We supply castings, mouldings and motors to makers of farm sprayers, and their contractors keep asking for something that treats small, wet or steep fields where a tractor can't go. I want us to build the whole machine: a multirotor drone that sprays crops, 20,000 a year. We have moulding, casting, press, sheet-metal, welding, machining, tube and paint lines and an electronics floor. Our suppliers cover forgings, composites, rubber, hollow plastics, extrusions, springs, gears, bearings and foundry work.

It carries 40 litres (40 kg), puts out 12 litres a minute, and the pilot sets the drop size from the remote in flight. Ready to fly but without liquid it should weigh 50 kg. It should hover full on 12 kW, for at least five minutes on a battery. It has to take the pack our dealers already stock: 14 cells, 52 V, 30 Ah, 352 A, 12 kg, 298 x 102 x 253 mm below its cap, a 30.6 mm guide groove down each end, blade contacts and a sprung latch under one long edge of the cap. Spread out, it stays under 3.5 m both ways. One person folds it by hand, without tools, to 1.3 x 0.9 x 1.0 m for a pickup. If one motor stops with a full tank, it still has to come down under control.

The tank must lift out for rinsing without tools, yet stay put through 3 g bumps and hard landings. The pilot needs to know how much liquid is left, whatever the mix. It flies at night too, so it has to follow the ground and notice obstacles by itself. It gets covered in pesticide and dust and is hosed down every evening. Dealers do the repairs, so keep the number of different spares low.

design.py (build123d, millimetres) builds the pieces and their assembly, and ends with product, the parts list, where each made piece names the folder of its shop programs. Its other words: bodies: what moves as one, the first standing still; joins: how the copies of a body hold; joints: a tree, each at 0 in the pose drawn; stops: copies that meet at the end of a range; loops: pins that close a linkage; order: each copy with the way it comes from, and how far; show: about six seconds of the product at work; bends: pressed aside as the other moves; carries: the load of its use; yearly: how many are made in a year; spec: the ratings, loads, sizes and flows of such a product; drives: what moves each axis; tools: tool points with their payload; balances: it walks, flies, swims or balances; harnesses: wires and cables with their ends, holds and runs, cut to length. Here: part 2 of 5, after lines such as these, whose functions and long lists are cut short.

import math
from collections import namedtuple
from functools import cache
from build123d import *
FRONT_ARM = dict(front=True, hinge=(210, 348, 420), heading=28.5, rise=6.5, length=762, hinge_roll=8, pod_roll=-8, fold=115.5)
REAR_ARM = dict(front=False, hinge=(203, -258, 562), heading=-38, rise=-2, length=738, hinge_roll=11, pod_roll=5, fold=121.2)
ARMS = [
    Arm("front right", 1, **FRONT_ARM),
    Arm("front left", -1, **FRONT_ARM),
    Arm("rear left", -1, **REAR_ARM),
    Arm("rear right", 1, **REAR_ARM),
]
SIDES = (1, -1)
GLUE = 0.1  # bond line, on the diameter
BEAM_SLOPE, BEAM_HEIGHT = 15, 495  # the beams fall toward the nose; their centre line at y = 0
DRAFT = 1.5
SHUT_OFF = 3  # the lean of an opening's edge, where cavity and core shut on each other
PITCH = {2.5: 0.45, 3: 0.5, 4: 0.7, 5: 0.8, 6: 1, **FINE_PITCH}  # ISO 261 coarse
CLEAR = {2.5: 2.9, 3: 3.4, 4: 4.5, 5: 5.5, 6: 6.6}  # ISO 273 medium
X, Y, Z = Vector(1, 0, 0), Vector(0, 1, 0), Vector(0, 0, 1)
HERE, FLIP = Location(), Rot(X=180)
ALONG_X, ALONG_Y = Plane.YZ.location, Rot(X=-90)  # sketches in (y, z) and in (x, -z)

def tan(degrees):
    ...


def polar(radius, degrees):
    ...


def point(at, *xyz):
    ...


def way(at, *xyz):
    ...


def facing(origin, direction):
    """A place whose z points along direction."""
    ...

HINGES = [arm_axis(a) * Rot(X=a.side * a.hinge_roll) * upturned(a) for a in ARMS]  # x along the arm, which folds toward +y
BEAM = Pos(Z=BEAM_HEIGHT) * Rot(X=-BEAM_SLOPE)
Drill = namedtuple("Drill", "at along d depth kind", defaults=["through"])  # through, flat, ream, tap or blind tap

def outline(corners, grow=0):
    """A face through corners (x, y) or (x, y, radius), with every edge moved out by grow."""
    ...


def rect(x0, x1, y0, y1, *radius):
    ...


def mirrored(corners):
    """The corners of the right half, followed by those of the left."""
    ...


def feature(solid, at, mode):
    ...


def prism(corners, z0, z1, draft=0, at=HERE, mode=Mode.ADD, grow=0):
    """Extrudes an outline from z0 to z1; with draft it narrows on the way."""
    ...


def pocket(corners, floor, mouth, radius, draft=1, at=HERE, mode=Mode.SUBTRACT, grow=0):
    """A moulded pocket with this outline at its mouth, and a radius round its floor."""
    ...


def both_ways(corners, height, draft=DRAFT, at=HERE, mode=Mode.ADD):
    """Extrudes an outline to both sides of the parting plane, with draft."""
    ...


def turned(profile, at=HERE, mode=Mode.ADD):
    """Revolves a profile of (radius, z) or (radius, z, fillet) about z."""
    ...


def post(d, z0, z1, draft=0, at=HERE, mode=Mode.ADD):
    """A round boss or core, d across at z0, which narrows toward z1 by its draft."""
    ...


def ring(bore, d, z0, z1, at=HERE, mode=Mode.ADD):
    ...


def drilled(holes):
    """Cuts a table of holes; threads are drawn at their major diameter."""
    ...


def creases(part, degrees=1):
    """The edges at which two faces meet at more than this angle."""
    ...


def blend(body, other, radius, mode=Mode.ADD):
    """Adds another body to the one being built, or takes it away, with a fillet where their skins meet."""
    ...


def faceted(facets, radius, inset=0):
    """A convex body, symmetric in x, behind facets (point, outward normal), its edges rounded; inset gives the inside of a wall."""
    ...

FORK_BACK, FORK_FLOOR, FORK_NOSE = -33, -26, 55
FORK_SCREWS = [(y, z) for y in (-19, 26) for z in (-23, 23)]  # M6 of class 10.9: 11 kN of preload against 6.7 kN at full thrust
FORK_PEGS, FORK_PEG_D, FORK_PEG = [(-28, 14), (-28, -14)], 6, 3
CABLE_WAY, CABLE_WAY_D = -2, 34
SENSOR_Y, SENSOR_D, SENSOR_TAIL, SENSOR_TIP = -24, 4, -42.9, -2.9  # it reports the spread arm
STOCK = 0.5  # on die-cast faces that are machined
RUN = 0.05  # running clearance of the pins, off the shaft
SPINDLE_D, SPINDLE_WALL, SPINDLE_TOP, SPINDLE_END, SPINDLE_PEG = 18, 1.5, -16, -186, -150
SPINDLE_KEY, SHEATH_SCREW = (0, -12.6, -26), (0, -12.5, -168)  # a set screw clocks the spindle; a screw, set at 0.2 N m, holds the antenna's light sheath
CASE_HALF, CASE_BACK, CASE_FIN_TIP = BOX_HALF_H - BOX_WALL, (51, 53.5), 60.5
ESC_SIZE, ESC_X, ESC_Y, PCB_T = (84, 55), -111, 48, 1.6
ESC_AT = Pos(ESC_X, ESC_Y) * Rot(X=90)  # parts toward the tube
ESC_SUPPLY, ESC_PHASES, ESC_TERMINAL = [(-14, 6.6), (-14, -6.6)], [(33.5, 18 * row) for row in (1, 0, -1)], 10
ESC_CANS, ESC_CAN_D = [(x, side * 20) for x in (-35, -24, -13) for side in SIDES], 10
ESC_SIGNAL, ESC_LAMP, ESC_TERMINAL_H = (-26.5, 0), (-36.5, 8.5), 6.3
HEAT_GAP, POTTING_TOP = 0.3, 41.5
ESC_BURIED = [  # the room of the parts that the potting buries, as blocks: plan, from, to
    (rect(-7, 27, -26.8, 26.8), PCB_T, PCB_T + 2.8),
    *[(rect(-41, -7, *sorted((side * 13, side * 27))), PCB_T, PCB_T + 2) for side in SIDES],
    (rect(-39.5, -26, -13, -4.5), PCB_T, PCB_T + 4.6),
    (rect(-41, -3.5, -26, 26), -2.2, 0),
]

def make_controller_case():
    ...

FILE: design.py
def make_controller_potting():
    half, face = ESC_SIZE[0] / 2 + 1, (PCB_T, ESC_Y - POTTING_TOP)
    with BuildPart() as potting:
        prism(rect(ESC_X - half, ESC_X + half, POTTING_TOP, CASE_BACK[0]), -CASE_HALF, CASE_HALF)
        add([make_controller_case(), ESC_AT * bare_board(ESC_SIZE, ())], mode=Mode.SUBTRACT)
        for spot, d in [(ESC_LAMP, 6), *[(spot, ESC_CAN_D + 0.4) for spot in ESC_CANS]]:
            post(d, *face, at=ESC_AT * Pos(*spot), mode=Mode.SUBTRACT)
        for spot, w, h in [(ESC_SIGNAL, 7.5, 13), *[(spot, ESC_TERMINAL + 0.4, ESC_TERMINAL + 0.4) for spot in ESC_SUPPLY + ESC_PHASES]]:
            prism(rect(-w / 2, w / 2, -h / 2, h / 2), *face, at=ESC_AT * Pos(*spot), mode=Mode.SUBTRACT)
        for block in ESC_BURIED:
            prism(*block, at=ESC_AT, mode=Mode.SUBTRACT)
    return potting.part


# ---------------------------------------------------------------- atomizer stalk and link antenna, in the pod's frame

STALK_TOP, STALK_WALL, STALK_SLIT = -135, 2.4, 0.4  # the halves close on spindle and motor
STALK_FILLET = 1  # inside
ELBOW, CRANK_END, CRANK_D = Vector(0, 0, -232), Vector(-48, 0, -316), 33
ATOMIZER_X, ATOMIZER_R, ATOMIZER_TOP, ATOMIZER_FOOT = -70, 24, -283, -357
SPRAY_MOTOR_D, SPRAY_MOTOR_TOP, SPRAY_MOTOR_FOOT, SPRAY_MOTOR_EDGE, SPRAY_SHAFT = 32, -302, -338, 0.5, 6
FEED_AT, FEED_D, FEED_WALL, FEED_LENGTH = Pos(-56, 0, -362) * Rot(Y=21), 8, 0.5, 37
VALVE_D, VALVE_FOOT, VALVE_BODY, VALVE_TIP = 11, 31, 47, 54  # along the feed pipe
DISC_D, DISC_FOOT, DISC_T, DISC_VANE_H, DISC_VANES, DISC_TEETH, DISC_HUB_TOP = 84, -375, 2, 5, 12, 36, -361
STALK_SCREWS, STALK_SCREW_SEAT = [(16.2, -174), (-16.2, -174), (-74, -294), (-84, -346)], 4
ATOMIZER, STALK_GATE = Pos(X=ATOMIZER_X), ATOMIZER_X - 8
SEAM_AWAY = Rot(Z=-90)


def stalk_parts(w):
    """Neck, crank, atomizer and the bulge round the feed pipe, less w all round."""
    reach = (CRANK_END - ELBOW).length
    neck = [(0, STALK_TOP - w), (19 - w, STALK_TOP - 1 - w), (19 - w, -142), (15 - w, -158), (15 - w, -163 - w / 2, 1.2 + w), (21 - w, -168 - w / 2), (21 - w, -191),
            (17 - w, -208), (17 - w, -214, 1.2), (18.2 - w, -216), (18.2 - w, -236), (12 - w, -246 + w), (0, -248 + w)]
    crank = [(0, -1), (CRANK_D / 2 - w, 0), (CRANK_D / 2 - w, reach - 5 - w), (0, reach - w)]
    atomizer = [(0, ATOMIZER_TOP - w), (12 - w / 2, ATOMIZER_TOP - 1 - w), (ATOMIZER_R - w, ATOMIZER_TOP - 14 - w / 2), (ATOMIZER_R - w, ATOMIZER_FOOT + 1 + w),
                (0, ATOMIZER_FOOT + w)]
    bulge = [(0, -300), (12.5 - w, -301), (12.5 - w, -346 + w), (0, -348 + w)]
    places = SEAM_AWAY, Plane(ELBOW, x_dir=-Y, z_dir=CRANK_END - ELBOW).location, ATOMIZER * SEAM_AWAY, Pos(X=-40) * SEAM_AWAY
    return [turned(profile, at, Mode.PRIVATE) for profile, at in zip((neck, crank, atomizer, bulge), places)]


def stalk_body(w):
    with BuildPart() as body:
        for part in stalk_parts(w):
            add(part)
    return body.part


def stalk_chambers():
    """The rooms between the ribs that hold spindle and motor, with round corners."""
    levels = [SPINDLE_END + 3], [], [SPRAY_MOTOR_TOP, SPRAY_MOTOR_FOOT], [SPRAY_MOTOR_FOOT]
    chambers = []
    for part, heights in zip(stalk_parts(STALK_WALL), levels):
        ribs = [prism(rect(-100, 25, -z - 1.1, -z + 1.1), -25, 25, -1, ALONG_Y, Mode.PRIVATE, grow=-24 * tan(1)) for z in heights]
        chambers += (part.cut(*ribs) if ribs else part).solids()
    return [chamber.fillet(STALK_FILLET, creases(chamber, 25)) for chamber in chambers]


def stalk_seats():
    """For spindle, motor and feed pipe."""
    r, top, foot = SPRAY_MOTOR_D / 2, SPRAY_MOTOR_TOP, SPRAY_MOTOR_FOOT
    motor = [(0, top + 2.5), (r - 2, top + 2), (r - 2, top + 0.1), (r, top, SPRAY_MOTOR_EDGE), (r, foot, SPRAY_MOTOR_EDGE), (r - 2, foot - 0.1), (r - 2, foot - 2),
             (4, foot - 2.5), (4, DISC_HUB_TOP), (0, DISC_HUB_TOP)]
    return [post(SPINDLE_D, SPINDLE_END, STALK_TOP + 3, mode=Mode.PRIVATE), turned(motor, ATOMIZER, Mode.PRIVATE), post(FEED_D + GLUE, 0, FEED_LENGTH, at=FEED_AT, mode=Mode.PRIVATE)]


def stalk_wells():
    return [post(5.8, STALK_SCREW_SEAT, 30, -1, Pos(x, 0, z) * ALONG_Y, Mode.PRIVATE) for x, z in STALK_SCREWS]


def stalk_room(chamber, pilot):
    """A chamber less the screws' bosses that stand in it."""
    with BuildPart() as room:
        add(chamber)
        for x, z in ((x, z) for x, z in STALK_SCREWS if chamber.is_inside((x, 0, z))):
            boss = post(5.6 if pilot else 8.2, -1, 25, -0.7, Pos(x, 0, z) * ALONG_Y, Mode.PRIVATE)
            if pilot or z < ELBOW.Z:
                blend(room.part, boss, STALK_WALL / 4, Mode.SUBTRACT)
            else:  # the wells in the neck run into its wall
                add(boss, mode=Mode.SUBTRACT)
    return room.part


def stalk_half(pilot):
    """The half at +y, with pilot holes or with wells for the screws' heads."""
    with BuildPart() as room:
        for chamber in stalk_chambers():
            add(stalk_room(chamber, pilot))
    with BuildPart() as half:
        add(stalk_body(0))
        prism(rect(STALK_GATE - 3, STALK_GATE + 3, -2, 2), ATOMIZER_FOOT, ATOMIZER_FOOT + 1)  # a flat for the gate
        add(room.part, mode=Mode.SUBTRACT)
        split(bisect_by=Plane.ZX.offset(STALK_SLIT / 2))
        add(stalk_seats(), mode=Mode.SUBTRACT)
        post(4.8, 15.5, SPINDLE_D / 2 - 1.2, 1, Pos(Z=SPINDLE_PEG) * ALONG_Y)  # keys the stalk to the spindle
        for x, z in STALK_SCREWS:
            post(2.35 if pilot else 3.3, 0, 10, 0.6, Pos(x, 0, z) * ALONG_Y, Mode.SUBTRACT)
        if not pilot:
            add(stalk_wells(), mode=Mode.SUBTRACT)
    return half.part


def make_stalk_body():
    return stalk_half(True)


def make_stalk_lid():
    with BuildPart() as lid:
        mirror(stalk_half(False), Plane.XZ)
    return lid.part


def make_feed_pipe():
    with BuildPart() as pipe:
        ring(FEED_D - 2 * FEED_WALL, FEED_D, 0, FEED_LENGTH)
    return pipe.part


def make_spray_motor():
    with BuildPart() as motor:
        post(SPRAY_MOTOR_D, SPRAY_MOTOR_FOOT, SPRAY_MOTOR_TOP)
        chamfer(creases(motor.part), SPRAY_MOTOR_EDGE)
        post(SPRAY_SHAFT + 0.05, SPRAY_MOTOR_FOOT, SPRAY_MOTOR_TOP - 5, mode=Mode.SUBTRACT)
    return motor.part


def make_spray_motor_shaft():
    end = DISC_FOOT + DISC_T
    with BuildPart() as shaft:
        post(SPRAY_SHAFT, end, SPRAY_MOTOR_TOP - 5)
        prism(rect(2.5, 5, -5, 5), end, DISC_HUB_TOP + 1, mode=Mode.SUBTRACT)
        post(3, end, end + 9, mode=Mode.SUBTRACT)
    return shaft.part


def make_spray_disc():
    floor = DISC_FOOT + DISC_T
    with BuildPart() as disc:
        post(DISC_D, DISC_FOOT, floor)
        post(11, floor, DISC_HUB_TOP, DRAFT)
        with PolarLocations(0, DISC_VANES):
            prism([(21, -0.6), (35, 6.4), (34.5, 7.6), (20.5, 0.6)], floor, floor + DISC_VANE_H, 1)
        with PolarLocations(0, DISC_TEETH):
            prism(rect(38.5, 41.5, -0.9, 0.9), floor, floor + DISC_VANE_H, 1)
        with BuildSketch(Plane.XY.offset(floor)):
            Circle(SPRAY_SHAFT / 2)
            with Locations((2.5, 0)):
                Rectangle(3, 8, align=(Align.MIN, Align.CENTER), mode=Mode.SUBTRACT)
        extrude(amount=DISC_HUB_TOP - floor, taper=-0.6, mode=Mode.SUBTRACT)
        post(3.2, DISC_FOOT, floor, mode=Mode.SUBTRACT)
    return disc.part


def make_disc_ring():
    z = DISC_FOOT + DISC_T + DISC_VANE_H
    with BuildPart() as upper:
        turned([(20, z), (DISC_D / 2, z), (DISC_D / 2 - 0.2, z + 5), (DISC_D / 2 - 1.8, z + 5), (DISC_D / 2 - 2, z + DISC_T, 0.6), (22, z + DISC_T, 0.6),
                (21.8, z + 7), (20.2, z + 7)])
    return upper.part


SHEATH_TIP, AERIAL_TOP = -242, -178
SHEATH_HOLES = [Drill(SHEATH_SCREW, Y, 3.2, 4)]


def make_link_antenna():
    bung = SPINDLE_D / 2 - SPINDLE_WALL - 0.15
    with BuildPart() as dipole:
        turned([(0, SHEATH_TIP + 3), (3.3, SHEATH_TIP + 3, 2), (3.3, SPINDLE_END - 2), (bung + 0.8, SPINDLE_END - 2), (bung + 0.8, SPINDLE_END), (bung, SPINDLE_END),
                (bung, AERIAL_TOP - 1), (bung - 1, AERIAL_TOP), (0, AERIAL_TOP)])
    return dipole.part


def make_antenna_sheath():
    with BuildPart() as sheath:
        add(moulded_antenna_sheath())
        drilled(SHEATH_HOLES)
    return sheath.part


def moulded_antenna_sheath():
    r = SPINDLE_D / 2
    with BuildPart() as sheath:
        turned([(0, SHEATH_TIP), (5.5, SHEATH_TIP, 4), (12, SPINDLE_END - 2), (12.7, -156, 10), (18, STALK_TOP - 4), (18.2, STALK_TOP), (15.6, STALK_TOP),
                (r + 0.35, -154), (r + 0.05, SPINDLE_END), (3.4, SHEATH_TIP + 2.2, 2), (0, SHEATH_TIP + 2.2)])
    return sheath.part


# ---------------------------------------------------------------- centre frame; its large pieces are laid out from the aircraft's datum

BEAM_IN, BEAM_OUT, BEAM_HALF, BEAM_FLANGE, BEAM_WEB = 156, 186, 32, 4, 1.8
BEAM_X, BEAM_W = (BEAM_IN + BEAM_OUT) / 2, BEAM_OUT - BEAM_IN
BEAM_TAIL, BEAM_NOSE = -178, 279
# The frames plug into the beams with closed box stubs, which are milled to fit and screwed through both flanges
STUB_PLAY, STUB_LENGTH, STUB_DRAFT, STUB_STOCK, COLLAR_DEPTH = 0.15, 68, 0.55, 0.15, 24
STUB_HALF, STUB_HALF_W = BEAM_HALF - BEAM_FLANGE - STUB_PLAY, BEAM_W / 2 - BEAM_WEB - STUB_PLAY
STUB_BORE_HALF, STUB_BORE_W, STUB_BORE_DRAFT, STUB_LIP = 21.6, 21.2, 0.7, 3
# Their cores are drawn level, so one flange grows into a wedge, which is cored from the side
STUB_POCKET = [(-21.6, 2, 1.5), (-9.4, 2, 1.5), (-19.4, 39, 1.2), (-22.8, 39, 1.2)]
COLLAR_POCKETS = {front: [(-27, -deep, 2), (-6.5, 6 - deep, 2), (-8.4, -1.5, 2), (-22, -1.5, 2)] for front, deep in ((False, 19), (True, 14))}
SHOULDERS = {False: (BEAM_TAIL, 1), True: (BEAM_NOSE, -1)}  # rear or front frame: where along the beam, and which way its stubs point
STUB_SCREWS = {False: [(s, up) for s in (-168, -120) for up in SIDES], True: [(220, -1), (269, -1), (220, 1), (231, 1)]}  # along the beam; from above or below
CLIP_SCREW = (-138, -1)
FRAME_WALL, FORK_PAD, EAR_WALL = 3.5, 8, 7
TUB_RIM, TUB_FLOOR, TUB_FRONT, TUB_BACK, TUB_EAR, BAY_HALF = 602, 515, -212, -305, -180, 151
HAT_DECK, HAT_BRIM, HAT_BACK, HAT_FRONT, BRIM_T = 462, 356, 272, 385, 7
SHELF_HALF, SHELF_END, SHELF_WALL = 29, 248, 3
SHELF_WEB = 268  # it carries the brim's pull on across the hollow shelf
BATTERY_Y, BATTERY_SEAT = -158, 605
RAIL_BOLTS, HOLDER_BOLTS = (15, -15), (16, -16)
RAIL_Z = BEAM_HEIGHT - BATTERY_Y * tan(BEAM_SLOPE)
HOLDER_REACH, HOLDER_RISE, HOLDER_BORE, HOLDER_HALF = 78, 78, 54, 12
HOLDER_SPOTS = {True: (125.2, 190), False: (-88.8, 10)}  # front or rear arm: y on the beam, turn about x
CELL_H, CELL_TIP, CELL_CONE, CELL_SCREWS, CELL_FLANGE = 30, 9, 18, (19, -19), 4
LOAD_CELLS = [BEAM * Pos(side * BEAM_X, -20, BEAM_HALF) * Rot(Z=90) for side in SIDES] + [BEAM * Pos(0, 264, BEAM_HALF)]
BEAMS = [BEAM * Pos(X=side * BEAM_X) for side in SIDES]
GUIDES = [at * Pos(0, 237, BEAM_HALF) for at in BEAMS]  # they lead the tank on to its cells, and stop it should it jump forward
GUIDE_FOOT, GUIDE_LENGTH, GUIDE_H, GUIDE_SCREWS = 4.2, 38, 52, rect(-8.5, 8.5, 16, 31)
# Under each beam, abreast of the full tank's centre of mass, a sprung pin holds the tank down on its cells
TANK_LATCH_Y, TANK_LATCH_DROP = 94, 18  # along the beam; under it
PLUNGER_D, PLUNGER_THREAD, PLUNGER_PIN, PLUNGER_TRAVEL = 16, 26, 8, 15
PLUNGER_FLATS, PLUNGER_HEX, PLUNGER_KNOB_D, PLUNGER_KNOB_H = 19, 8, 31, 29
BRACKET_HALF, BRACKET_FOOT, BRACKET_REACH, BRACKET_BOSS, BRACKET_CORE, BRACKET_ARCH = PLUNGER_THREAD / 2, 4, 29, 24, 13.6, 6.5
BRACKET_SCREWS, BRACKET_PEGS = ([(0, side * y) for side in SIDES] for y in (22.5, 13.5))
BRACKET_PEG_D, BRACKET_PEG = 4.2, 3
BRACKETS = [at * Pos(0, TANK_LATCH_Y, -BEAM_HALF) * Rot(Z=90 - 90 * side) * FLIP for at, side in zip(BEAMS, SIDES)]  # x outward, z down
TANK_LATCHES = [at * facing((BRACKET_HALF, 0, TANK_LATCH_DROP), X) for at in BRACKETS]
PLATES = [BEAM * Pos(side * BEAM_OUT, 12) * Rot(Z=90 - side * 90) * ALONG_X for side in SIDES]
PLATE_T, PLATE_PLAN, PLATE_SCREWS = 1.5, rect(-49, 49, -25, 25, 4), rect(-44, 44, -20, 20)
RAILS = [Pos(side * BEAM_IN, BATTERY_Y, RAIL_Z) * Rot(Z=90 + side * 90) * ALONG_X for side in SIDES]


def holder_place(arm):
    """x out from the beam, y toward the folded arm, z along it."""
    y, turn = HOLDER_SPOTS[arm.front]
    return Pos(arm.side * BEAM_OUT, y, BEAM_HEIGHT - y * tan(BEAM_SLOPE)) * Rot(X=turn + 90) * Rot(Y=90 - arm.side * 90)


HOLDERS = [holder_place(arm) for arm in ARMS]

# landing gear: each skid is bent in one plane, which leans inward and toes out
SKID_D, SKID_WALL, SKID_BEND, SHOE_D = 28, 1.5, 60, 32
SKID_X, SKID_TOE, SKID_SPLAY, LEG_RAKE = 234, 2.4, 6.5, 19
SKID_FOOT = [(-436, 0), (-222, 0), (-132, 100), (125, 100), (215, 0), (388, 0)]
SKIDS = [Pos(side * SKID_X, 0, SHOE_D / 2) * Rot(Z=90 - side * SKID_TOE) * Rot(X=90 - side * SKID_SPLAY) for side in SIDES]
LEG_SEAT, LEG_SOCKET, LEG_SOCKET_D, LEG_BOLT, LEG_FLANGE, LEG_RIB, LEG_SCREWS = 14, 62, 37, 42, 7, 32, (26, 40)
LEG_LEAN = math.degrees(math.acos(math.cos(math.radians(LEG_RAKE)) * math.cos(math.radians(SKID_SPLAY))))
BAR_D, BAR_WALL, BAR_HEIGHT, BAR_SEAT, BAR_BOLT, TEE_BOLT = 20, 1.5, 192, 19, 38, 20
TEE_HALF, TEE_REACH, TEE_WALL, TEE_GUSSET, TEE_SLIT, LEG_BOSS, BAR_BOSS = 34, 56, 3.2, 2.8, 0.4, 19, 14
Leg = namedtuple("Leg", "side front foot up")
LEGS = [Leg(side, front, point(skid, *SKID_FOOT[-front], 0), way(skid, *polar(1, 90 + (LEG_RAKE if front else -LEG_RAKE)), 0))
        for front in (False, True) for side, skid in zip(SIDES, SKIDS)]


def on_leg(leg, z):
    return leg.foot + leg.up * ((z - leg.foot.Z) / leg.up.Z)


LEG_MOUNTS = [Plane(on_leg(leg, HAT_BRIM if leg.front else TUB_FLOOR), x_dir=Z - leg.up * leg.up.Z, z_dir=leg.up).location for leg in LEGS]
LEG_PAD = Rot(Y=LEG_LEAN)  # the flange's face in the mount's frame
TEES = [Plane(on_leg(leg, BAR_HEIGHT), x_dir=-leg.side * X, z_dir=(-leg.side * X).cross(leg.up)).location for leg in LEGS]


def tee_leg(front):
    """The leg's axis in a tee's frame, whose x is the crossbar."""
    return Rot(Z=-math.degrees(math.asin(abs(LEGS[2 * front].up.X)))) * ALONG_Y


def leg_screws(front):
    return [point(at * LEG_PAD, -back, 0, 0) for at, leg in zip(LEG_MOUNTS, LEGS) if leg.front == front for back in LEG_SCREWS]


# boards: size, holes, place
Board = namedtuple("Board", "size holes at thickness", defaults=[PCB_T])
BULKHEAD = Pos(0, HAT_FRONT, HAT_BRIM) * Rot(X=FRONT_ARM["rise"] - 90) * Rot(Z=180) * Pos(Y=52)  # the front frame's face: y up, z forward
BOARD_BOSS, LONG_STANDOFF, SHORT_STANDOFF, DAMPER_H = 6, 50, 6, 10
POWER_BOARD = Board((200, 68), rect(-95, 95, -29, 29), Pos(0, -256, 535), 3.2)
DISTRIBUTION_BOARD = Board((160, 80), rect(-75, 75, -35, 35), BULKHEAD * Pos(Z=LONG_STANDOFF))
SPRAY_BOARD = Board((116, 64), rect(-54, 54, -28, 28), BULKHEAD * Pos(Z=SHORT_STANDOFF))
AVIONICS_BOARD = Board((110, 60), rect(-51, 51, -26, 26), Pos(-42, 336, HAT_DECK + BOARD_BOSS + DAMPER_H))
RADIO_BOARD = Board((80, 60), rect(-36, 36, -26, 26), Pos(60, 336, HAT_DECK + BOARD_BOSS))
# connectors on the two hub boards: of the right-hand set, which the left mirrors, then the single ones
POWER_PLUGS = dict(upper=(48, -21), lower=(62, -21), plus=(64, 25), minus=(80, 11), atomizer=(80, -14), signal=(26, -26), sensor=(92, -3), trunk=(52, 3), altimeter=(0, -20))
NOSE_PLUGS = dict(upper=(42, 11), lower=(57, 11), plus=(70, -9), minus=(70, -23), signal=(73, 12), sensor=(73, 23), lamp=(44, -32),
                  trunk=(-48, -12), spray=(48, -14), avionics=(30, 34), motors=(52, 34), radar=(-30, 34), stereo=(0, 34), gimbal=(0, -33))
SPRAY_PLUGS = dict(supply=(44, -16), bus=(50, 14), pumps=[(-52, 1), (-52, -13)], sensors=(-52, 12))
AVIONICS_PLUGS = dict(link=(12, 24), motors=(-10, 24), radio=(49, 0), spray=(-36, 24), cells=[(30, -24), (-34, -24), (6, -24)])
RADIO_PLUGS = dict(bus=(-34, 0), rtk=(33, -14), link=(34, 14), video=(24.5, 25))
XT90_PITCH, XT90_PIN = 10.9, 5.2
AVIONICS_LINK = ["FLIGHT_12V", "GND", "CANH", "CANL", "ARM_FR", "ARM_FL", "ARM_RL", "ARM_RR", "LAMP", "GND"]
RADAR_LINK = ["RADAR_12V", "RADAR_12V", "GND", "GND", "CANH", "CANL"]  # two contacts share its ampere, and its plug fits no other socket on the board
THROTTLES = [f"PWM{n + 1}" for n in range(8)]  # a line to each lift motor; the CAN bus, at 250 kbit/s, only brings their reports back
ARM_SIGNALS = [["CANH", "CANL", "GND", *THROTTLES[2 * k:2 * k + 2]] for k in range(4)]
SIGNAL_TRUNK = ["+12V", "GND", "CANH", "CANL", "ARM_RR", "ARM_RL", *THROTTLES[4:]]
ETHERNET = ["TX_P", "TX_N", "RX_P", "RX_N"]
PUMP_PHASES, TANK_SENSORS = [hand + phase for hand in "RL" for phase in "UVW"], ["+12V", "GND", "FLOW_R", "FLOW_L", "FLOAT", "GND"]
CLIMB_AMPS, PHASE_AMPS, MOTOR_PEAK_AMPS = 44, 55, 90  # of one lift motor: from the pack and in its phases at the pack's full output; for seconds
ALTIMETER_Y, ALTIMETER_SCREWS, ALTIMETER_LEAD = -240, (28, -28), (0, -248)
BELLY_SCREWS = [(side * 70, -280) for side in SIDES]
HOOD_SCREWS = [(side * x, y) for x, y in ((124, 318), (118, 358)) for side in SIDES]
CHIN_SCREWS = [(side * 85, y) for y in (HAT_BACK - 7, HAT_FRONT + 7) for side in SIDES]
BULKHEAD_WINDOW, BULKHEAD_WINDOW_D, DECK_HOLE, DECK_HOLE_D = 112, 46, (143, 310), 12


def board_holes(board):
    return [point(board.at, x, y, 0) for x, y in board.holes]


DECK_BOSSES = [(spot.X, spot.Y) for board in (AVIONICS_BOARD, RADIO_BOARD) for spot in board_holes(board)]


def fork_seats(front):
    holes = []
    for at in (at for at, arm in zip(HINGES, ARMS) if arm.front == front):
        inward = way(at, -1, 0, 0)
        holes.append(Drill(point(at, FORK_BACK, CABLE_WAY, 0), inward, CABLE_WAY_D, FORK_PAD + 1, "flat"))
        holes.append(Drill(point(at, FORK_BACK, SENSOR_Y, 0), inward, SENSOR_D + 1, FORK_PAD + 1))
        holes += [Drill(point(at, FORK_BACK, y, z), inward, 6, FORK_PAD + 2, "tap") for y, z in FORK_SCREWS]
        holes += [Drill(point(at, FORK_BACK, y, z), inward, FORK_PEG_D, FORK_PEG + 0.5, "flat") for y, z in FORK_PEGS]
    return holes


def fork_wall(k, y, z, back=0):
    """Where the face that carries arm k's fork passes y and z."""
    spot, out = point(HINGES[k], FORK_BACK - back, 0, 0), way(HINGES[k], 1, 0, 0)
    return spot.X - (out.Y * (y - spot.Y) + out.Z * (z - spot.Z)) / out.X, y


def stub_holes(screws):
    return [Drill(point(at, 0, s, up * STUB_HALF), way(at, 0, 0, -up), 5, 7.5, "tap") for at in BEAMS for s, up in screws]


TUB_SEAL, TUB_SEAL_FREE, SEAL_GRIP, TUB_LID_T, TUB_LID_STOP = 1, 1.5, 0.3, 1.8, 5.2
TUB_LID = TUB_RIM + TUB_SEAL
TUB_LID_HOLE = 3.8  # for M3, with room for the long moulding's shrinkage
TUB_LID_SCREWS = [(side * x, y) for x, y in (*[fork_wall(3, y, TUB_RIM, FORK_PAD / 2) for y in (-284, -208)], (96, -217)) for side in SIDES]
KEEPER_SCREWS, KEEPER_BOSS, KEEPER_FOOT = [(side * 15, -297.5) for side in SIDES], 9, 605.2
KEEPER_HALF, KEEPER_EDGE = 26, -273
COAX_NOTCH, COAX_NOTCH_DEPTH = 95, 2.5  # sealant beds the RTK leads in the rim
SOCKET = Pos(0, -235, POWER_BOARD.at.position.Z + POWER_BOARD.thickness)
SOCKET_SCREWS = (46, -46)
SOCKET_POSTS = [point(SOCKET, x, 0, -POWER_BOARD.thickness) for x in SOCKET_SCREWS]
REAR_FRAME_HOLES = [
    *[Drill((x, y, TUB_RIM), -Z, 3, 7, "blind tap") for x, y in TUB_LID_SCREWS],
    *fork_seats(False),
    *stub_holes([*STUB_SCREWS[False], CLIP_SCREW]),
    *[Drill(spot, Z, 6, FORK_PAD, "tap") for spot in leg_screws(False)],
    *[Drill(spot, -Z, 3, 7, "blind tap") for spot in board_holes(POWER_BOARD)],
    *[Drill(spot, -Z, 4, 10, "blind tap") for spot in [*SOCKET_POSTS, *[(x, y, KEEPER_FOOT) for x, y in KEEPER_SCREWS]]],
    *[Drill((x, y, TUB_FLOOR), Z, 4, 8, "tap") for x, y in BELLY_SCREWS],
    *[Drill((x, ALTIMETER_Y, TUB_FLOOR), Z, CLEAR[4], FRAME_WALL) for x in ALTIMETER_SCREWS],
    Drill((*ALTIMETER_LEAD, TUB_FLOOR), Z, 14, FRAME_WALL),
    *[Drill((side * (BEAM_X + STUB_HALF_W), BATTERY_Y, RAIL_Z + z), -side * X, CLEAR[4], 2 * STUB_HALF_W) for side in SIDES for z in RAIL_BOLTS],
]
FRONT_FRAME_HOLES = [
    *fork_seats(True),
    *stub_holes(STUB_SCREWS[True]),
    *[Drill(spot, Z, 6, BRIM_T, "tap") for spot in leg_screws(True)],
    *[Drill((x, y, HAT_DECK + BOARD_BOSS), -Z, 3, BOARD_BOSS + FRAME_WALL, "tap") for x, y in DECK_BOSSES],
    *[Drill(point(BULKHEAD, x, y, 0), way(BULKHEAD, 0, 0, -1), 3, FRAME_WALL, "tap") for x, y in DISTRIBUTION_BOARD.holes + SPRAY_BOARD.holes],
    *[Drill(point(BULKHEAD, side * BULKHEAD_WINDOW, 0, 0), way(BULKHEAD, 0, 0, -1), BULKHEAD_WINDOW_D, FRAME_WALL + 1, "flat") for side in SIDES],
    *[Drill((x, y, HAT_DECK), -Z, 4, 8, "tap") for x, y in HOOD_SCREWS],
    *[Drill((side * DECK_HOLE[0], DECK_HOLE[1], HAT_DECK), -Z, DECK_HOLE_D, FRAME_WALL) for side in SIDES],
    *[Drill((x, y, HAT_BRIM), Z, 4, BRIM_T, "tap") for x, y in CHIN_SCREWS],
    *[Drill(point(LOAD_CELLS[2], x, 0, 0), way(BEAM, 0, 0, -1), 4, 6.5, "tap") for x in CELL_SCREWS],
]
TO_BEAM = BEAMS[0].inverse()

BEAM_HOLES = [
    *[Drill((0, s, up * BEAM_HALF), -up * Z, CLEAR[5], BEAM_FLANGE) for s, up in [*STUB_SCREWS[False], *STUB_SCREWS[True], CLIP_SCREW]],
    *[Drill(point(TO_BEAM * LOAD_CELLS[0], x, 0, 0), -Z, 4, BEAM_FLANGE, "tap") for x in CELL_SCREWS],
    *[Drill(point(TO_BEAM * GUIDES[0], x, y, 0), -Z, 4, BEAM_FLANGE, "tap") for x, y in GUIDE_SCREWS],
    *[Drill(point(TO_BEAM * BRACKETS[0], x, y, 0), Z, 4, BEAM_FLANGE, "tap") for x, y in BRACKET_SCREWS],
    *[Drill(point(TO_BEAM * BRACKETS[0], x, y, 0), Z, CLEAR[4], BEAM_FLANGE) for x, y in BRACKET_PEGS],
    *[Drill(point(beam.inverse() * at, x, y, 0), -side * X, 3, BEAM_WEB, "tap") for side, beam, at in zip(SIDES, BEAMS, PLATES) for x, y in PLATE_SCREWS],
    *[Drill(point(TO_BEAM, BEAM_OUT, BATTERY_Y, RAIL_Z + z), -X, CLEAR[4], BEAM_OUT - BEAM_IN) for z in RAIL_BOLTS],
    *[Drill(point(TO_BEAM * HOLDERS[k], x, y, 0), along, d, BEAM_WEB)
      for x, along, d in ((0, -X, 7.2), (BEAM_IN - BEAM_OUT, X, CLEAR[4])) for k in (0, 3) for y in HOLDER_BOLTS],
]


def sloped(plan, z0, z1, low, high, mode=Mode.ADD):
    """A drafted upright prism, kept between two heights over the beams' centre line."""
    upright = prism(plan, z0, z1, 1, mode=Mode.PRIVATE)
    return feature((upright & prism(rect(-400, 400, -500, 500), low, high, at=BEAM, mode=Mode.PRIVATE)).solid(), HERE, mode)


def tub_plan():
    x, y = fork_wall(3, -200, TUB_RIM)
    return mirrored([(*fork_wall(3, TUB_BACK, TUB_RIM), 14), (x, y, 14), (x, TUB_EAR, 12), (BAY_HALF, TUB_EAR, 5), (BAY_HALF, TUB_FRONT, 6)])


def tub_room_plan():
    back, ear, inner = TUB_BACK + FRAME_WALL, TUB_EAR - EAR_WALL, BAY_HALF + EAR_WALL - 1
    return mirrored([(*fork_wall(3, back, TUB_RIM, FORK_PAD), 10), (*fork_wall(3, ear, TUB_RIM, FORK_PAD), 4.5), (inner, ear, 4.5), (inner, TUB_FRONT - FRAME_WALL - 2.5, 12),
                     (100, TUB_FRONT - FRAME_WALL, 100)])


def hat_plan(back=0):
    return mirrored([(*fork_wall(0, HAT_BACK, HAT_BRIM, back), 19), (*fork_wall(0, HAT_FRONT, HAT_BRIM, back), 20)])


def stub_places(front):
    """On each shoulder: z along the stub, y across its flanges."""
    s, out = SHOULDERS[front]
    return [at * Pos(Y=s) * Rot(X=-90 * out) for at in BEAMS]


def cast_stub(at, collar=BEAM_HALF):
    prism(rect(-BEAM_W / 2, BEAM_W / 2, -BEAM_HALF, collar, 3), STOCK, -COLLAR_DEPTH, -DRAFT, at, grow=-0.3)
    prism(rect(-STUB_HALF_W, STUB_HALF_W, -STUB_HALF, STUB_HALF, 1), STUB_LENGTH, STOCK, -STUB_DRAFT, at, grow=STUB_STOCK)


def stub_core(at):
    def section(z):
        lean, half = (STUB_LENGTH - z) * tan(BEAM_SLOPE + STUB_BORE_DRAFT), STUB_BORE_W / 2 - (STUB_LENGTH - z) * tan(STUB_BORE_DRAFT)
        return (Pos(Z=z) * outline(rect(-half, half, STUB_LIP - STUB_HALF + lean, STUB_BORE_HALF, 3))).outer_wire()

    return at * Solid.make_loft([section(STUB_LENGTH), section(-COLLAR_DEPTH)], ruled=True)


def stub_pockets(at, side, front):
    return [prism(plan, -side * STUB_BORE_W / 2, side * 80, -1, at * ALONG_X, Mode.PRIVATE, grow=-0.3) for plan in (STUB_POCKET, COLLAR_POCKETS[front])]


def stub_stock(at):
    """What the mill takes off a stub and its shoulder."""
    with BuildPart() as stock:
        prism(rect(-BEAM_W / 2 - 1, BEAM_W / 2 + 1, -BEAM_HALF - 1, BEAM_HALF + 1), 0, STUB_LENGTH + 1, at=at)
        prism(rect(-STUB_HALF_W, STUB_HALF_W, -STUB_HALF, STUB_HALF, 1), 0, STUB_LENGTH + 1, at=at, mode=Mode.SUBTRACT)
    return stock.part


def coax_notches():
    return [prism(rect(-1.8, 1.8, -2, FRAME_WALL + 2), TUB_RIM, TUB_RIM - COAX_NOTCH_DEPTH, 10, Pos(side * COAX_NOTCH, TUB_BACK), Mode.PRIVATE) for side in SIDES]


def tub_room():
    floor = TUB_FLOOR + FRAME_WALL
    with BuildPart() as room:
        prism(tub_room_plan(), TUB_RIM, floor, -REAR_ARM["rise"])
        fillet(room.edges().group_by(Axis.Z)[0], 0.9)
        for spots, r in ((KEEPER_SCREWS, KEEPER_BOSS / 2), (TUB_LID_SCREWS[-2:], 3.2)):  # ribs under the screws of keeper and cover
            for x, y in spots:
                prism(rect(x - r, x + r, *((y - r, y + 20) if y > POWER_BOARD.at.position.Y else (y - 20, y + r)), r - 0.2), TUB_RIM, floor, -0.6, mode=Mode.SUBTRACT)
    return room.part


def cast_rear_frame():
    floor = TUB_FLOOR + FRAME_WALL
    with BuildPart() as frame:
        prism(tub_plan(), TUB_RIM, TUB_FLOOR, -REAR_ARM["rise"])
        for side, at in zip(SIDES, stub_places(False)):
            cast_stub(at, STUB_HALF + 2.3)  # thinner where it meets the floor
            add([stub_core(at), *stub_pockets(at, side, False)], mode=Mode.SUBTRACT)
        add([tub_room(), *coax_notches()], mode=Mode.SUBTRACT)
        for spot in KEEPER_SCREWS:
            post(KEEPER_BOSS - 0.4, TUB_RIM, KEEPER_FOOT, 2, Pos(*spot))
        for spot in leg_screws(False):
            post(13, floor - 1, TUB_FLOOR + FORK_PAD, 3, Pos(spot.X, spot.Y))
        for spot in board_holes(POWER_BOARD) + SOCKET_POSTS:
            post(8, floor - 1, spot.Z, 2, Pos(spot.X, spot.Y))
        for spot in BELLY_SCREWS:
            post(9, floor - 1, TUB_FLOOR + 8, 3, Pos(*spot))
    return frame.part


def make_rear_frame():
    with BuildPart() as frame:
        add(cast_rear_frame())
        add([stub_stock(at) for at in stub_places(False)], mode=Mode.SUBTRACT)
        drilled(REAR_FRAME_HOLES)
    return frame.part


BRIM_PLAN = mirrored([(146, 258, 6), (152, 250, 6), (178, 250, 3), (179, 225, 3), (205, 225, 6), (228, 266, 8), (224, 292, 6)])
BUTTRESSES = [(-12, 252), (12, 228)]  # ribs from each collar down to the brim: out from the beam's middle, and y of the toe


def buttress(x, toe):
    top, knee = (tuple(point(BEAM, 0, BEAM_NOSE + 1, h))[1:] for h in (6 - BEAM_HALF, -BEAM_HALF - 16))
    foot = HAT_BRIM + BRIM_T - 1.5
    with BuildPart() as rib:
        prism(rect(x - 1.9, x + 1.9, -top[1], -foot), toe, HAT_BACK + 20, -0.6, ALONG_Y)
        prism([(toe, foot), (HAT_BACK + 20, foot), (HAT_BACK + 20, top[1] - 8), top, knee], -250, 250, at=ALONG_X, mode=Mode.INTERSECT)
    return rib.part


def hat_room():
    room = prism(hat_plan(FORK_PAD - FRAME_WALL), HAT_BRIM, HAT_DECK - FRAME_WALL, FRONT_ARM["rise"], mode=Mode.PRIVATE, grow=-FRAME_WALL)
    return room.fillet(1.5, room.edges().group_by(Axis.Z)[-1])


def cast_front_frame():
    draft, ceiling, brim = FRONT_ARM["rise"], HAT_DECK - FRAME_WALL, HAT_BRIM + BRIM_T
    with BuildPart() as frame:
        prism(BRIM_PLAN, HAT_BRIM, brim + 1, 3)  # it ties the two legs' pads together
        split(bisect_by=Plane(Pos(0, 292, brim) * Rot(X=0.6)), keep=Keep.BOTTOM)
        prism(hat_plan(), HAT_BRIM, HAT_DECK, draft)
        fillet(frame.edges().group_by(Axis.Z)[-1], 3)
        for side, at in zip(SIDES, stub_places(True)):
            cast_stub(at)
            add([buttress(side * (BEAM_X + x), toe) for x, toe in BUTTRESSES])
            add([stub_core(at), *stub_pockets(at, side, True)], mode=Mode.SUBTRACT)
        sloped(rect(-SHELF_HALF, SHELF_HALF, SHELF_END, HAT_BACK + 16), HAT_BRIM, 480, -200, BEAM_HALF)  # for the front load cell
        for x, y in CHIN_SCREWS[2:]:
            prism(rect(x - 6, x + 6, y - 12, y + 12, 5), HAT_BRIM, brim, 3)
        prism(rect(-abs(x), abs(x), y - 10, y + 12.5, 2), HAT_BRIM, HAT_BRIM + FRAME_WALL, 3)  # stiffens the front wall's edge
        add(hat_room(), mode=Mode.SUBTRACT)
        for back, front in ((SHELF_END, SHELF_WEB), (SHELF_WEB, HAT_BACK + 22)):
            sloped(rect(SHELF_WALL - SHELF_HALF, SHELF_HALF - SHELF_WALL, back + SHELF_WALL, front, 3), HAT_BRIM, 480, -200, BEAM_HALF - 6, Mode.SUBTRACT)
        for spot in DECK_BOSSES:
            post(7.5, HAT_DECK, HAT_DECK + BOARD_BOSS, 3, Pos(*spot))
        for spot in HOOD_SCREWS:
            post(9, ceiling, HAT_DECK - 8, 3, Pos(*spot))
    return frame.part


def make_front_frame():
    with BuildPart() as frame:
        add(cast_front_frame())
        add([stub_stock(at) for at in stub_places(True)], mode=Mode.SUBTRACT)
        drilled(FRONT_FRAME_HOLES)
    return frame.part


def beam_section():
    with BuildSketch() as section:
        RectangleRounded(2 * BEAM_HALF, BEAM_W, 3)
        RectangleRounded(2 * (BEAM_HALF - BEAM_FLANGE), BEAM_W - 2 * BEAM_WEB, 0.5, mode=Mode.SUBTRACT)
    return section.face()


def make_side_beam():
    with BuildPart() as beam:
        extrude(Plane.ZX.offset(BEAM_NOSE) * beam_section(), BEAM_TAIL - BEAM_NOSE)
        drilled(BEAM_HOLES)
    return beam.part


def make_tank_guide():
    with BuildPart() as guide:
        prism(rect(-2.7, 2.7, 0, GUIDE_LENGTH, 1.5), GUIDE_FOOT, GUIDE_H, 1)
        prism([(-1, 0), (GUIDE_LENGTH, 0), (GUIDE_LENGTH - 2, GUIDE_FOOT + 3), (6, GUIDE_H), (-1, GUIDE_H)], -5, 5, at=ALONG_X, mode=Mode.INTERSECT)
        prism(rect(1 - BEAM_W / 2, BEAM_W / 2 - 1, -0.5, GUIDE_LENGTH, 4), 0, GUIDE_FOOT, DRAFT)
        for spot in GUIDE_SCREWS:
            post(CLEAR[4], 0, GUIDE_FOOT, at=Pos(*spot), mode=Mode.SUBTRACT)
    return guide.part


BRACKET_HOLES = [
    Drill((BRACKET_HALF, 0, TANK_LATCH_DROP), -X, PLUNGER_D, PLUNGER_THREAD, "tap"),
    *[Drill((x, y, BRACKET_FOOT), -Z, CLEAR[4], BRACKET_FOOT) for x, y in BRACKET_SCREWS],
]


def bracket_core(side):
    """Half of the latch's bore as cast, with its lead-in."""
    mouth, r = PLUNGER_D / 2 + 0.5, BRACKET_CORE / 2
    profile = [(0, 0), (r - BRACKET_HALF * tan(2), 0), (r, BRACKET_HALF + r - mouth), (mouth, BRACKET_HALF), (0, BRACKET_HALF)]
    return turned(profile, facing((0, 0, TANK_LATCH_DROP), side * X), Mode.PRIVATE)


def cast_latch_bracket():
    """The same from both ends, so that it serves either beam."""
    r, top, toe = BRACKET_BOSS / 2, TANK_LATCH_DROP + BRACKET_BOSS / 2, BRACKET_REACH - BRACKET_FOOT * tan(3)
    flank, crown = r + (TANK_LATCH_DROP - BRACKET_FOOT) * tan(2), r - r * tan(2)
    arch, peg = flank - BRACKET_FOOT, BRACKET_PEG_D / 2
    with BuildPart() as bracket:
        prism(mirrored([(BRACKET_REACH, 0), (toe, BRACKET_FOOT, 1), (flank, BRACKET_FOOT, 2), (crown, top, r - 0.5)]), -BRACKET_HALF, BRACKET_HALF, at=ALONG_X)
        prism(mirrored([(arch, 0), (arch - BRACKET_ARCH * tan(4), BRACKET_ARCH, 2)]), -BRACKET_HALF, BRACKET_HALF, at=ALONG_X, mode=Mode.SUBTRACT)
        add([bracket_core(side) for side in SIDES], mode=Mode.SUBTRACT)
        for spot in BRACKET_PEGS:
            turned([(0, 0), (peg, 0), (peg - 0.1, 0.8 - BRACKET_PEG), (peg - 0.7, -BRACKET_PEG), (0, -BRACKET_PEG)], Pos(*spot))
    return bracket.part


def make_latch_bracket():
    with BuildPart() as bracket:
        add(cast_latch_bracket())
        drilled(BRACKET_HOLES)
    return bracket.part


def make_tank_latch_body():
    r, lead_in = PLUNGER_D / 2, 0.6 * PITCH[PLUNGER_D]
    with BuildPart() as body:
        turned([(0, -PLUNGER_THREAD), (r - lead_in, -PLUNGER_THREAD), (r, lead_in - PLUNGER_THREAD), (r, 0), (0, 0)])
        prism(hexagon(PLUNGER_FLATS), 0, PLUNGER_HEX)
        post(PLUNGER_PIN + RUN, -PLUNGER_THREAD, PLUNGER_HEX, mode=Mode.SUBTRACT)
    return body.part


def make_tank_latch():
    """Pin and knob, drawn shut. Pulled and given a quarter turn, it stays open."""
    pin, r, tip, low = PLUNGER_PIN / 2, PLUNGER_KNOB_D / 2, -PLUNGER_THREAD - PLUNGER_TRAVEL, PLUNGER_HEX + 0.3
    waist, top = low + PLUNGER_KNOB_H / 2, low + PLUNGER_KNOB_H
    with BuildPart() as latch:
        turned([(0, tip), (pin - 0.5, tip), (pin, tip + 0.5), (pin, low), (0.6 * r, low), (0.6 * r, waist, 6), (r, waist + 4, 3), (r, top - 2, 4), (r / 2, top, 20), (0, top)])
    return latch.part


def make_type_plate():
    with BuildPart() as plate:
        prism(PLATE_PLAN, 0, PLATE_T)
        for spot in PLATE_SCREWS:
            post(CLEAR[3], 0, PLATE_T, at=Pos(*spot), mode=Mode.SUBTRACT)
    return plate.part


HOLDER_FOOT, HOLDER_MOUTH, HOLDER_PAD = 4, 55, 89  # two rubber pads in the mouth keep the folded arm
HOLDER_PLAN = [(0, -28), (7, -28, 2), (22, 28, 20), (62, 45.5, 30), (98, 45.3, 1.5), (100.5, 47.8, 1), (95, 50.5, 3), (HOLDER_REACH, 50.5),
               (HOLDER_REACH, 105.5), (95, 105.5, 3), (100.5, 108.2, 1), (98, 110.7, 1.5), (54, 110, 30), (24, 76, 30), (14, 40, 6), (0, 31)]
HOLDER_POCKETS = [
    [(3, 25, 1.3), (17, 25, 2), (21, 31, 2), (60, 47.3, 2), (72.5, 48.3, 1.3), (55, 57, 2), (17, 38.5, 2), (3, 29, 1.3)],
    [(17.5, 42, 1.3), (53, 59.5, 1.3), (48, 75, 1.3), (24.5, 66, 1.3)],
    [(26, 69.5, 1.3), (47.5, 78, 1.3), (51, 93, 2), (58, 100.8, 6), (74.5, 108.3, 1.3), (60, 106.6, 6), (53, 102.5, 6), (28.5, 76, 2)],
]
HOLDER_FILLET = 1  # at the roots of its ribs


def holder_channel():
    """Where the nuts lie."""
    channel = prism(rect(-32, 22, 3 - HOLDER_HALF, HOLDER_HALF - 3, 2), HOLDER_FOOT, 130, -1, ALONG_X, Mode.PRIVATE)
    return channel.fillet(HOLDER_FILLET, channel.edges().group_by(Axis.X)[0])


def holder_holes():
    return [post(CLEAR[4], -1, HOLDER_FOOT, at=Pos(Y=y) * ALONG_X, mode=Mode.PRIVATE) for y in HOLDER_BOLTS]


def make_arm_holder():
    r = HOLDER_BORE / 2
    with BuildPart() as holder:
        both_ways([(x if x else -1, *rest) for x, *rest in HOLDER_PLAN], HOLDER_HALF, 1)
        split(bisect_by=Plane.YZ)
        turned([(0, -HOLDER_HALF), (r + 1.5, -HOLDER_HALF), (r, 0), (r + 1.5, HOLDER_HALF), (0, HOLDER_HALF)], Pos(HOLDER_REACH, HOLDER_RISE), Mode.SUBTRACT)
        for side in SIDES:
            for plan in HOLDER_POCKETS:
                pocket(plan, side * 1.5, side * HOLDER_HALF, HOLDER_FILLET)
        add([holder_channel(), *holder_holes()], mode=Mode.SUBTRACT)
    return holder.part


RAIL_HALF, RAIL_DEPTH, RAIL_WALL = 15, 14, 3


def make_battery_rail():
    top = BATTERY_SEAT - RAIL_Z
    plan = [(-RAIL_HALF, -70, 5), (RAIL_HALF, -70, 5), (RAIL_HALF, top - 14, 8), (RAIL_HALF - 4, top, 5), (4 - RAIL_HALF, top, 5), (-RAIL_HALF, top - 14, 8)]
    with BuildPart() as rail:
        prism(plan, 0, RAIL_DEPTH, 1)
        pocket(plan, RAIL_WALL, RAIL_DEPTH, RAIL_WALL / 2, grow=-RAIL_WALL)
        for y in RAIL_BOLTS:
            post(CLEAR[4], 0, RAIL_WALL, at=Pos(Y=y), mode=Mode.SUBTRACT)
    return rail.part


LEG_MOUNT_SEATS = [
    Drill((0, 0, -LEG_SOCKET), Z, SKID_D + GLUE, LEG_SOCKET - LEG_SEAT, "flat"),
    *[Drill((0, side * (LEG_BOSS + 1), -LEG_BOLT), -side * Y, 10, 3.5, "flat") for side in SIDES],
]
LEG_MOUNT_HOLES = [
    Drill((0, LEG_BOSS - 2.5, -LEG_BOLT), -Y, CLEAR[4], 2 * LEG_BOSS - 5),
    *[Drill(point(LEG_PAD, -back, 0, 0), way(LEG_PAD, 0, 0, -1), CLEAR[6], LEG_FLANGE) for back in LEG_SCREWS],
]


def cast_leg_mount():
    with BuildPart() as mount:
        prism([(0, -17.5), (0, 17.5), (-49, 10.5, 7), (-49, -10.5, 7)], 25, -LEG_RIB, 1)
        toe = point(LEG_PAD, -46, 0, -LEG_FLANGE)
        prism([(5, LEG_RIB), (-12, LEG_RIB), (toe.X, -toe.Z), (toe.X - 20, -toe.Z - 20 * tan(LEG_LEAN)), (-70, -40), (5, -40)], -20, 20, at=ALONG_Y, mode=Mode.INTERSECT)
        channel = prism([(0, -13.2), (0, 13.2), (-60, 4.6), (-60, -4.6)], -LEG_RIB - 1, 25, 1, mode=Mode.PRIVATE)  # it leaves a gusset along each edge of the flange
        add(channel.split(Plane(LEG_PAD).offset(-LEG_FLANGE), keep=Keep.BOTTOM), mode=Mode.SUBTRACT)
        post(LEG_SOCKET_D, 10, -LEG_SOCKET, 1)
        split(bisect_by=Plane(LEG_PAD), keep=Keep.BOTTOM)
        split(bisect_by=Plane.XZ.offset(0.25 - LEG_SOCKET_D / 2))  # where the gate is trimmed
        turned([(0, -LEG_SOCKET), (13.5, -LEG_SOCKET), (12.8, -LEG_SEAT - 1), (12, -LEG_SEAT - 1), (11.5, 10), (0, 10)], mode=Mode.SUBTRACT)
    return mount.part


def make_leg_mount():
    with BuildPart() as mount:
        add(cast_leg_mount())
        drilled(LEG_MOUNT_SEATS + LEG_MOUNT_HOLES)
    return mount.part


def skid_corners():
    rear, front = (point(SKIDS[0].inverse() * LEG_MOUNTS[k], 0, 0, -LEG_SEAT) for k in (0, 2))
    return [(rear.X, rear.Y), *SKID_FOOT, (front.X, front.Y)]


def skid_holes(k):
    """For the bolts of the mounts and tees, on the right (0) or left (1) skid."""
    to_skid = SKIDS[k].inverse()
    places = [to_skid * LEG_MOUNTS[n] * Pos(Z=-LEG_BOLT) for n in (k, k + 2)] + [to_skid * TEES[n] * tee_leg(n > 1) * Pos(Z=TEE_BOLT) for n in (k, k + 2)]
    return [Drill(point(at, 0, SKID_D / 2, 0), way(at, 0, -1, 0), CLEAR[4], SKID_D) for at in places]


def bent_tube(corners, bore, d):
    with BuildPart() as tube:
        with BuildLine() as path:
            FilletPolyline(*corners, radius=SKID_BEND)
        with BuildSketch(Plane(corners[0], x_dir=Z, z_dir=Vector(corners[1]) - Vector(corners[0]))):
            Circle(d / 2)
            Circle(bore / 2, mode=Mode.SUBTRACT)
        sweep(path=path.wire())
    return tube.part


def skid(k):
    with BuildPart() as loop:
        add(bent_tube(skid_corners(), SKID_D - 2 * SKID_WALL, SKID_D))
        drilled(skid_holes(k))
    return loop.part


def make_right_skid():
    return skid(0)


def make_left_skid():
    return skid(1)


def make_skid_shoe():
    rise = (Vector(SKID_FOOT[2]) - Vector(SKID_FOOT[1])).normalized() * 29
    return bent_tube([(-86, 0), (0, 0), (rise.X, rise.Y)], SKID_D + GLUE, SHOE_D)


SHOES = [at * Pos(*SKID_FOOT[n]) * Rot(Y=turn) for at in SKIDS for n, turn in ((1, 0), (4, 180))]


def tee_bores(front):
    bar = [(0, 0), (BAR_D / 2 - 1.5, 0), (BAR_D / 2 - 1.5, BAR_SEAT - 0.5), (BAR_D / 2, BAR_SEAT - 0.3), (BAR_D / 2, TEE_REACH), (0, TEE_REACH + 1)]
    return [post(SKID_D, -TEE_HALF, TEE_HALF, at=tee_leg(front), mode=Mode.PRIVATE), turned(bar, ALONG_X, Mode.PRIVATE)]


def tee_bolts(front):
    return [(point(tee_leg(front), 0, 0, TEE_BOLT), LEG_BOSS), (Vector(BAR_BOLT, 0, 0), BAR_BOSS)]


def tee(front, side):
    """One of the two halves that are bolted round leg and crossbar."""
    leg, bar = SKID_D / 2 + TEE_WALL, BAR_D / 2 + TEE_WALL
    with BuildPart() as fitting:
        turned([(0, -TEE_HALF), (leg, 2 - TEE_HALF), (leg, TEE_HALF - 2), (0, TEE_HALF)], tee_leg(front) * Rot(Z=180))
        sleeves = blend(fitting.part, turned([(0, 0), (bar, 0), (bar, TEE_REACH - 2), (0, TEE_REACH)], ALONG_X, Mode.PRIVATE), 2)
        both_ways([(8, -29), (20, -27, 4), (36, -10), (36, 10), (24, 26, 4), (14, 27)], TEE_GUSSET, 3)
        flank = [edge for edge in creases(fitting.part) if abs((edge @ 0.5).Z - side * TEE_GUSSET) < 1e-3]
        fillet([edge for edge in flank if sleeves.distance_to(edge @ 0.5) < 1e-3], 1.5)
        for spot, boss in tee_bolts(front):
            blend(fitting.part, post(10, 0, side * boss, 1, Pos(spot), Mode.PRIVATE), 0.6)
            post(CLEAR[4], -boss, boss, at=Pos(spot), mode=Mode.SUBTRACT)
        add(tee_bores(front), mode=Mode.SUBTRACT)
        split(bisect_by=Plane((0, 0, side * TEE_SLIT / 2), z_dir=side * Z))
    return fitting.part


def make_rear_tee():
    return tee(False, 1)


def make_rear_tee_cap():
    return tee(False, -1)


def make_front_tee():
    return tee(True, 1)


def make_front_tee_cap():
    return tee(True, -1)


def bar_half(front):
    return TEES[2 * front].position.X - BAR_SEAT


def bar_holes(front):
    return [Drill((side * (bar_half(front) + BAR_SEAT - BAR_BOLT), 0, BAR_D / 2), -Z, CLEAR[4], BAR_D) for side in SIDES]


def crossbar(front):
    with BuildPart() as bar:
        ring(BAR_D - 2 * BAR_WALL, BAR_D, -bar_half(front), bar_half(front), ALONG_X)
        drilled(bar_holes(front))
    return bar.part


def make_rear_crossbar():
    return crossbar(False)


def make_front_crossbar():
    return crossbar(True)


# ---------------------------------------------------------------- shells

SHELL_WALL, SHELL_EDGE = 2.4, 9
TAIL_SEAM, TAIL_BELLY, TAIL_END, TAIL_HALF, TAIL_NOTCH, TAIL_EAVE = 585, 505, -356, 186, -309, 610
TAIL_CORNER = (TAIL_HALF - 7, TAIL_END + 7, TAIL_SEAM)
TAIL_TOP = [((TAIL_HALF, 0, TAIL_SEAM), (1, 0, 0.04)), ((0, TAIL_END, TAIL_SEAM), (0, -1, 0.04)), (TAIL_CORNER, (1, -1, 0.06)),
            ((0, TUB_FRONT - 1, TAIL_EAVE), (0, 1, 0.04)), ((0, -215, 634), (0, -0.1, 1)), ((0, TAIL_END, 603), (0, -0.65, 1)),
            ((TAIL_HALF, -300, 617), (0.8, -0.1, 1)), ((0, 0, TAIL_SEAM - 20), (0, 0, -1))]
TAIL_BOTTOM = [((TAIL_HALF, 0, TAIL_SEAM), (1, 0, -0.04)), ((0, TAIL_END, TAIL_SEAM), (0, -1, -0.04)), (TAIL_CORNER, (1, -1, -0.06)),
               ((0, -180, 0), (0, 1, 0)), ((0, 0, TAIL_BELLY), (0, 0, -1)), ((0, TAIL_END + 2, 540), (0, -1, -0.45)),
               ((TAIL_HALF - 2, 0, 538), (1, 0, -0.35)), ((0, 0, TAIL_SEAM + 20), (0, 0, 1))]
TAIL_SCREWS = [(side * 120, -323) for side in SIDES]
RTK_AT, RTK_SEAT, RTK_TOP = [(side * 156, -256) for side in SIDES], 636, 664
NOSE_SEAM, NOSE_CHIN, NOSE_END, NOSE_BACK, NOSE_NOTCH, NOSE_SLOPE = 440, 336, 556, 296, 391, 8
NOSE_SIDE = (166, 300, NOSE_SEAM)
NOSE_ROOF = Pos(0, 472, 503) * Rot(X=-NOSE_SLOPE)
NOSE_TOP = [(NOSE_SIDE, (1, 0.11, 0.05)), ((0, NOSE_END, NOSE_SEAM), (0, 1, 0.03)), (tuple(NOSE_ROOF.position), tuple(way(NOSE_ROOF, 0, 0, 1))),
            ((163, 300, 500), (0.6, 0.22, 0.77)), ((0, NOSE_END, 472), (0, 0.7, 0.7)), ((0, NOSE_BACK, NOSE_SEAM), (0, -1, 0.03)), ((0, 0, NOSE_SEAM - 20), (0, 0, -1))]
NOSE_BOTTOM = [(NOSE_SIDE, (1, 0.11, -0.05)), ((0, NOSE_END, NOSE_SEAM), (0, 1, -0.03)), ((0, 0, NOSE_CHIN), (0, 0, -1)),
               ((142, 300, NOSE_CHIN), (0.7, 0.08, -0.7)), ((0, 220, 0), (0, -1, 0)), ((0, 0, NOSE_SEAM + 20), (0, 0, 1))]
HOOD_SEAL, HOOD_SEAL_FREE, LEAD_NOTCHES, LEAD_NOTCH = 2, 3, (104, -104, 0), 4  # the load cells' leads pass the hood's back wall in sealant
HOOD_GASKET = [(160.5, 354), (167.5, NOSE_BACK - 1, 10), (-167.5, NOSE_BACK - 1, 10), (-160.5, 354), (-154.5, 354), (-160.5, NOSE_BACK + 5, 4),
               (160.5, NOSE_BACK + 5, 4), (154.5, 354)]
HATCH_HALF, HATCH_SILL, HATCH_HEAD = 100, 358, 456
HATCH = Plane((0, NOSE_END, NOSE_SEAM), x_dir=-X, z_dir=NOSE_BOTTOM[1][1]).location * Pos(Y=-33)  # y up, z forward
HATCH_SCREWS, HATCH_DEPTH, HATCH_EAR = (116, -116), 38, 3
HATCH_PLAN = mirrored([(90, -56, 14), (108, -34, 14), (108, 40, 14), (94, 56, 14)])
STEREO_Y, STEREO_BASE, STEREO_SCREWS, LAMPS_AT, LAMP_D = 24, 110, (30, -30), [(66, -20), (-66, -20)], 30
RADAR_D, RADAR_TOP, RADAR_SCREWS = 86, 617, [polar(32, 90 + 120 * k) for k in range(3)]
GIMBAL, GIMBAL_SCREWS, GIMBAL_DROP = Pos(0, 520, NOSE_CHIN), (16, -16), 30
HOOD_HOLES = [Drill(point(NOSE_ROOF, x, y, 0), way(NOSE_ROOF, 0, 0, -1), d, SHELL_WALL) for x, y, d in [(0, 0, 20), *[(*spot, CLEAR[4]) for spot in RADAR_SCREWS]]]
CHIN_HOLES = [Drill(point(HATCH, x, 0, 0), way(HATCH, 0, 0, -1), 2.3, 11) for x in HATCH_SCREWS]
Well = namedtuple("Well", "spot floor mouth")  # a screw's well: the outside of its floor, and a height beyond the shell
TAIL_WELLS = [Well(spot, TAIL_SEAM, 490) for spot in TAIL_SCREWS] + [Well(spot, TUB_FLOOR, 490) for spot in BELLY_SCREWS]
HOOD_WELLS = [Well(spot, HAT_DECK, 540) for spot in HOOD_SCREWS]
CHIN_WELLS = [Well(spot, HAT_BRIM, 320) for spot in CHIN_SCREWS]


def skin(facets, wells, inset):
    """A shell's body with its screw wells sunk in."""
    with BuildPart() as body:
        add(faceted(facets, SHELL_EDGE, inset))
        for spot, floor, mouth in wells:
            well = post(8.6 + 1.6 * inset, floor + math.copysign(SHELL_WALL - inset, mouth - floor), mouth, -1, Pos(*spot), Mode.PRIVATE)
            if inset:
                blend(body.part, well, inset / 3, Mode.SUBTRACT)
            else:
                add(well.fillet(SHELL_WALL / 4, creases(well)), mode=Mode.SUBTRACT)
    return body.part


def well_holes(wells, d):
    for spot, floor, mouth in wells:
        post(d, floor, mouth, at=Pos(*spot), mode=Mode.SUBTRACT)


def tail_top_body(inset):
    with BuildPart() as body:
        add(faceted(TAIL_TOP, SHELL_EDGE, inset))
        dish = prism(rect(-66, 66, -200, 60), -9 - inset, 12, -50, Pos(TAIL_TOP[4][0]) * Rot(X=5.7), Mode.PRIVATE, grow=0.4 * inset)
        seats = [post(57 - 2 * inset, TAIL_EAVE, RTK_SEAT - inset, 3, Pos(*spot), Mode.PRIVATE) for spot in RTK_AT]
        if inset:  # each skin is rounded in its hollow corners
            blend(body.part, dish, SHELL_WALL, Mode.SUBTRACT)
            add([seat.fillet(SHELL_WALL / 2, seat.edges().group_by(Axis.Z)[-1]) for seat in seats])
        else:
            add(dish.fillet(SHELL_WALL, dish.edges().group_by(lambda edge: round(abs(edge.center().X)))[1]), mode=Mode.SUBTRACT)
            for seat in seats:
                blend(body.part, seat, SHELL_WALL / 2)
    return body.part


def fork_clearance():
    return prism(rect(-195, 195, TAIL_NOTCH, -205), TAIL_SEAM, TAIL_EAVE + 0.5, 3, mode=Mode.PRIVATE)


def battery_clearance():
    """For the battery's nose; the keeper's edge shows in it."""
    plan = mirrored([(15, KEEPER_EDGE - 3, 1.5), (15, KEEPER_EDGE), (56, KEEPER_EDGE, 6), (78, -205)])
    return prism(plan, TAIL_SEAM, 650, -SHUT_OFF, mode=Mode.PRIVATE, grow=-0.5)


def belly_notch():
    """For altimeter, legs and forks."""
    back = TAIL_NOTCH + (TAIL_SEAM - TAIL_BELLY) * tan(SHUT_OFF)
    plan = mirrored([(44, -264), (44, -216), (126, -216), (126, back, 8), (250, back), (250, -150)])
    return prism(plan, TAIL_BELLY, TAIL_SEAM + 1, -SHUT_OFF, mode=Mode.PRIVATE)
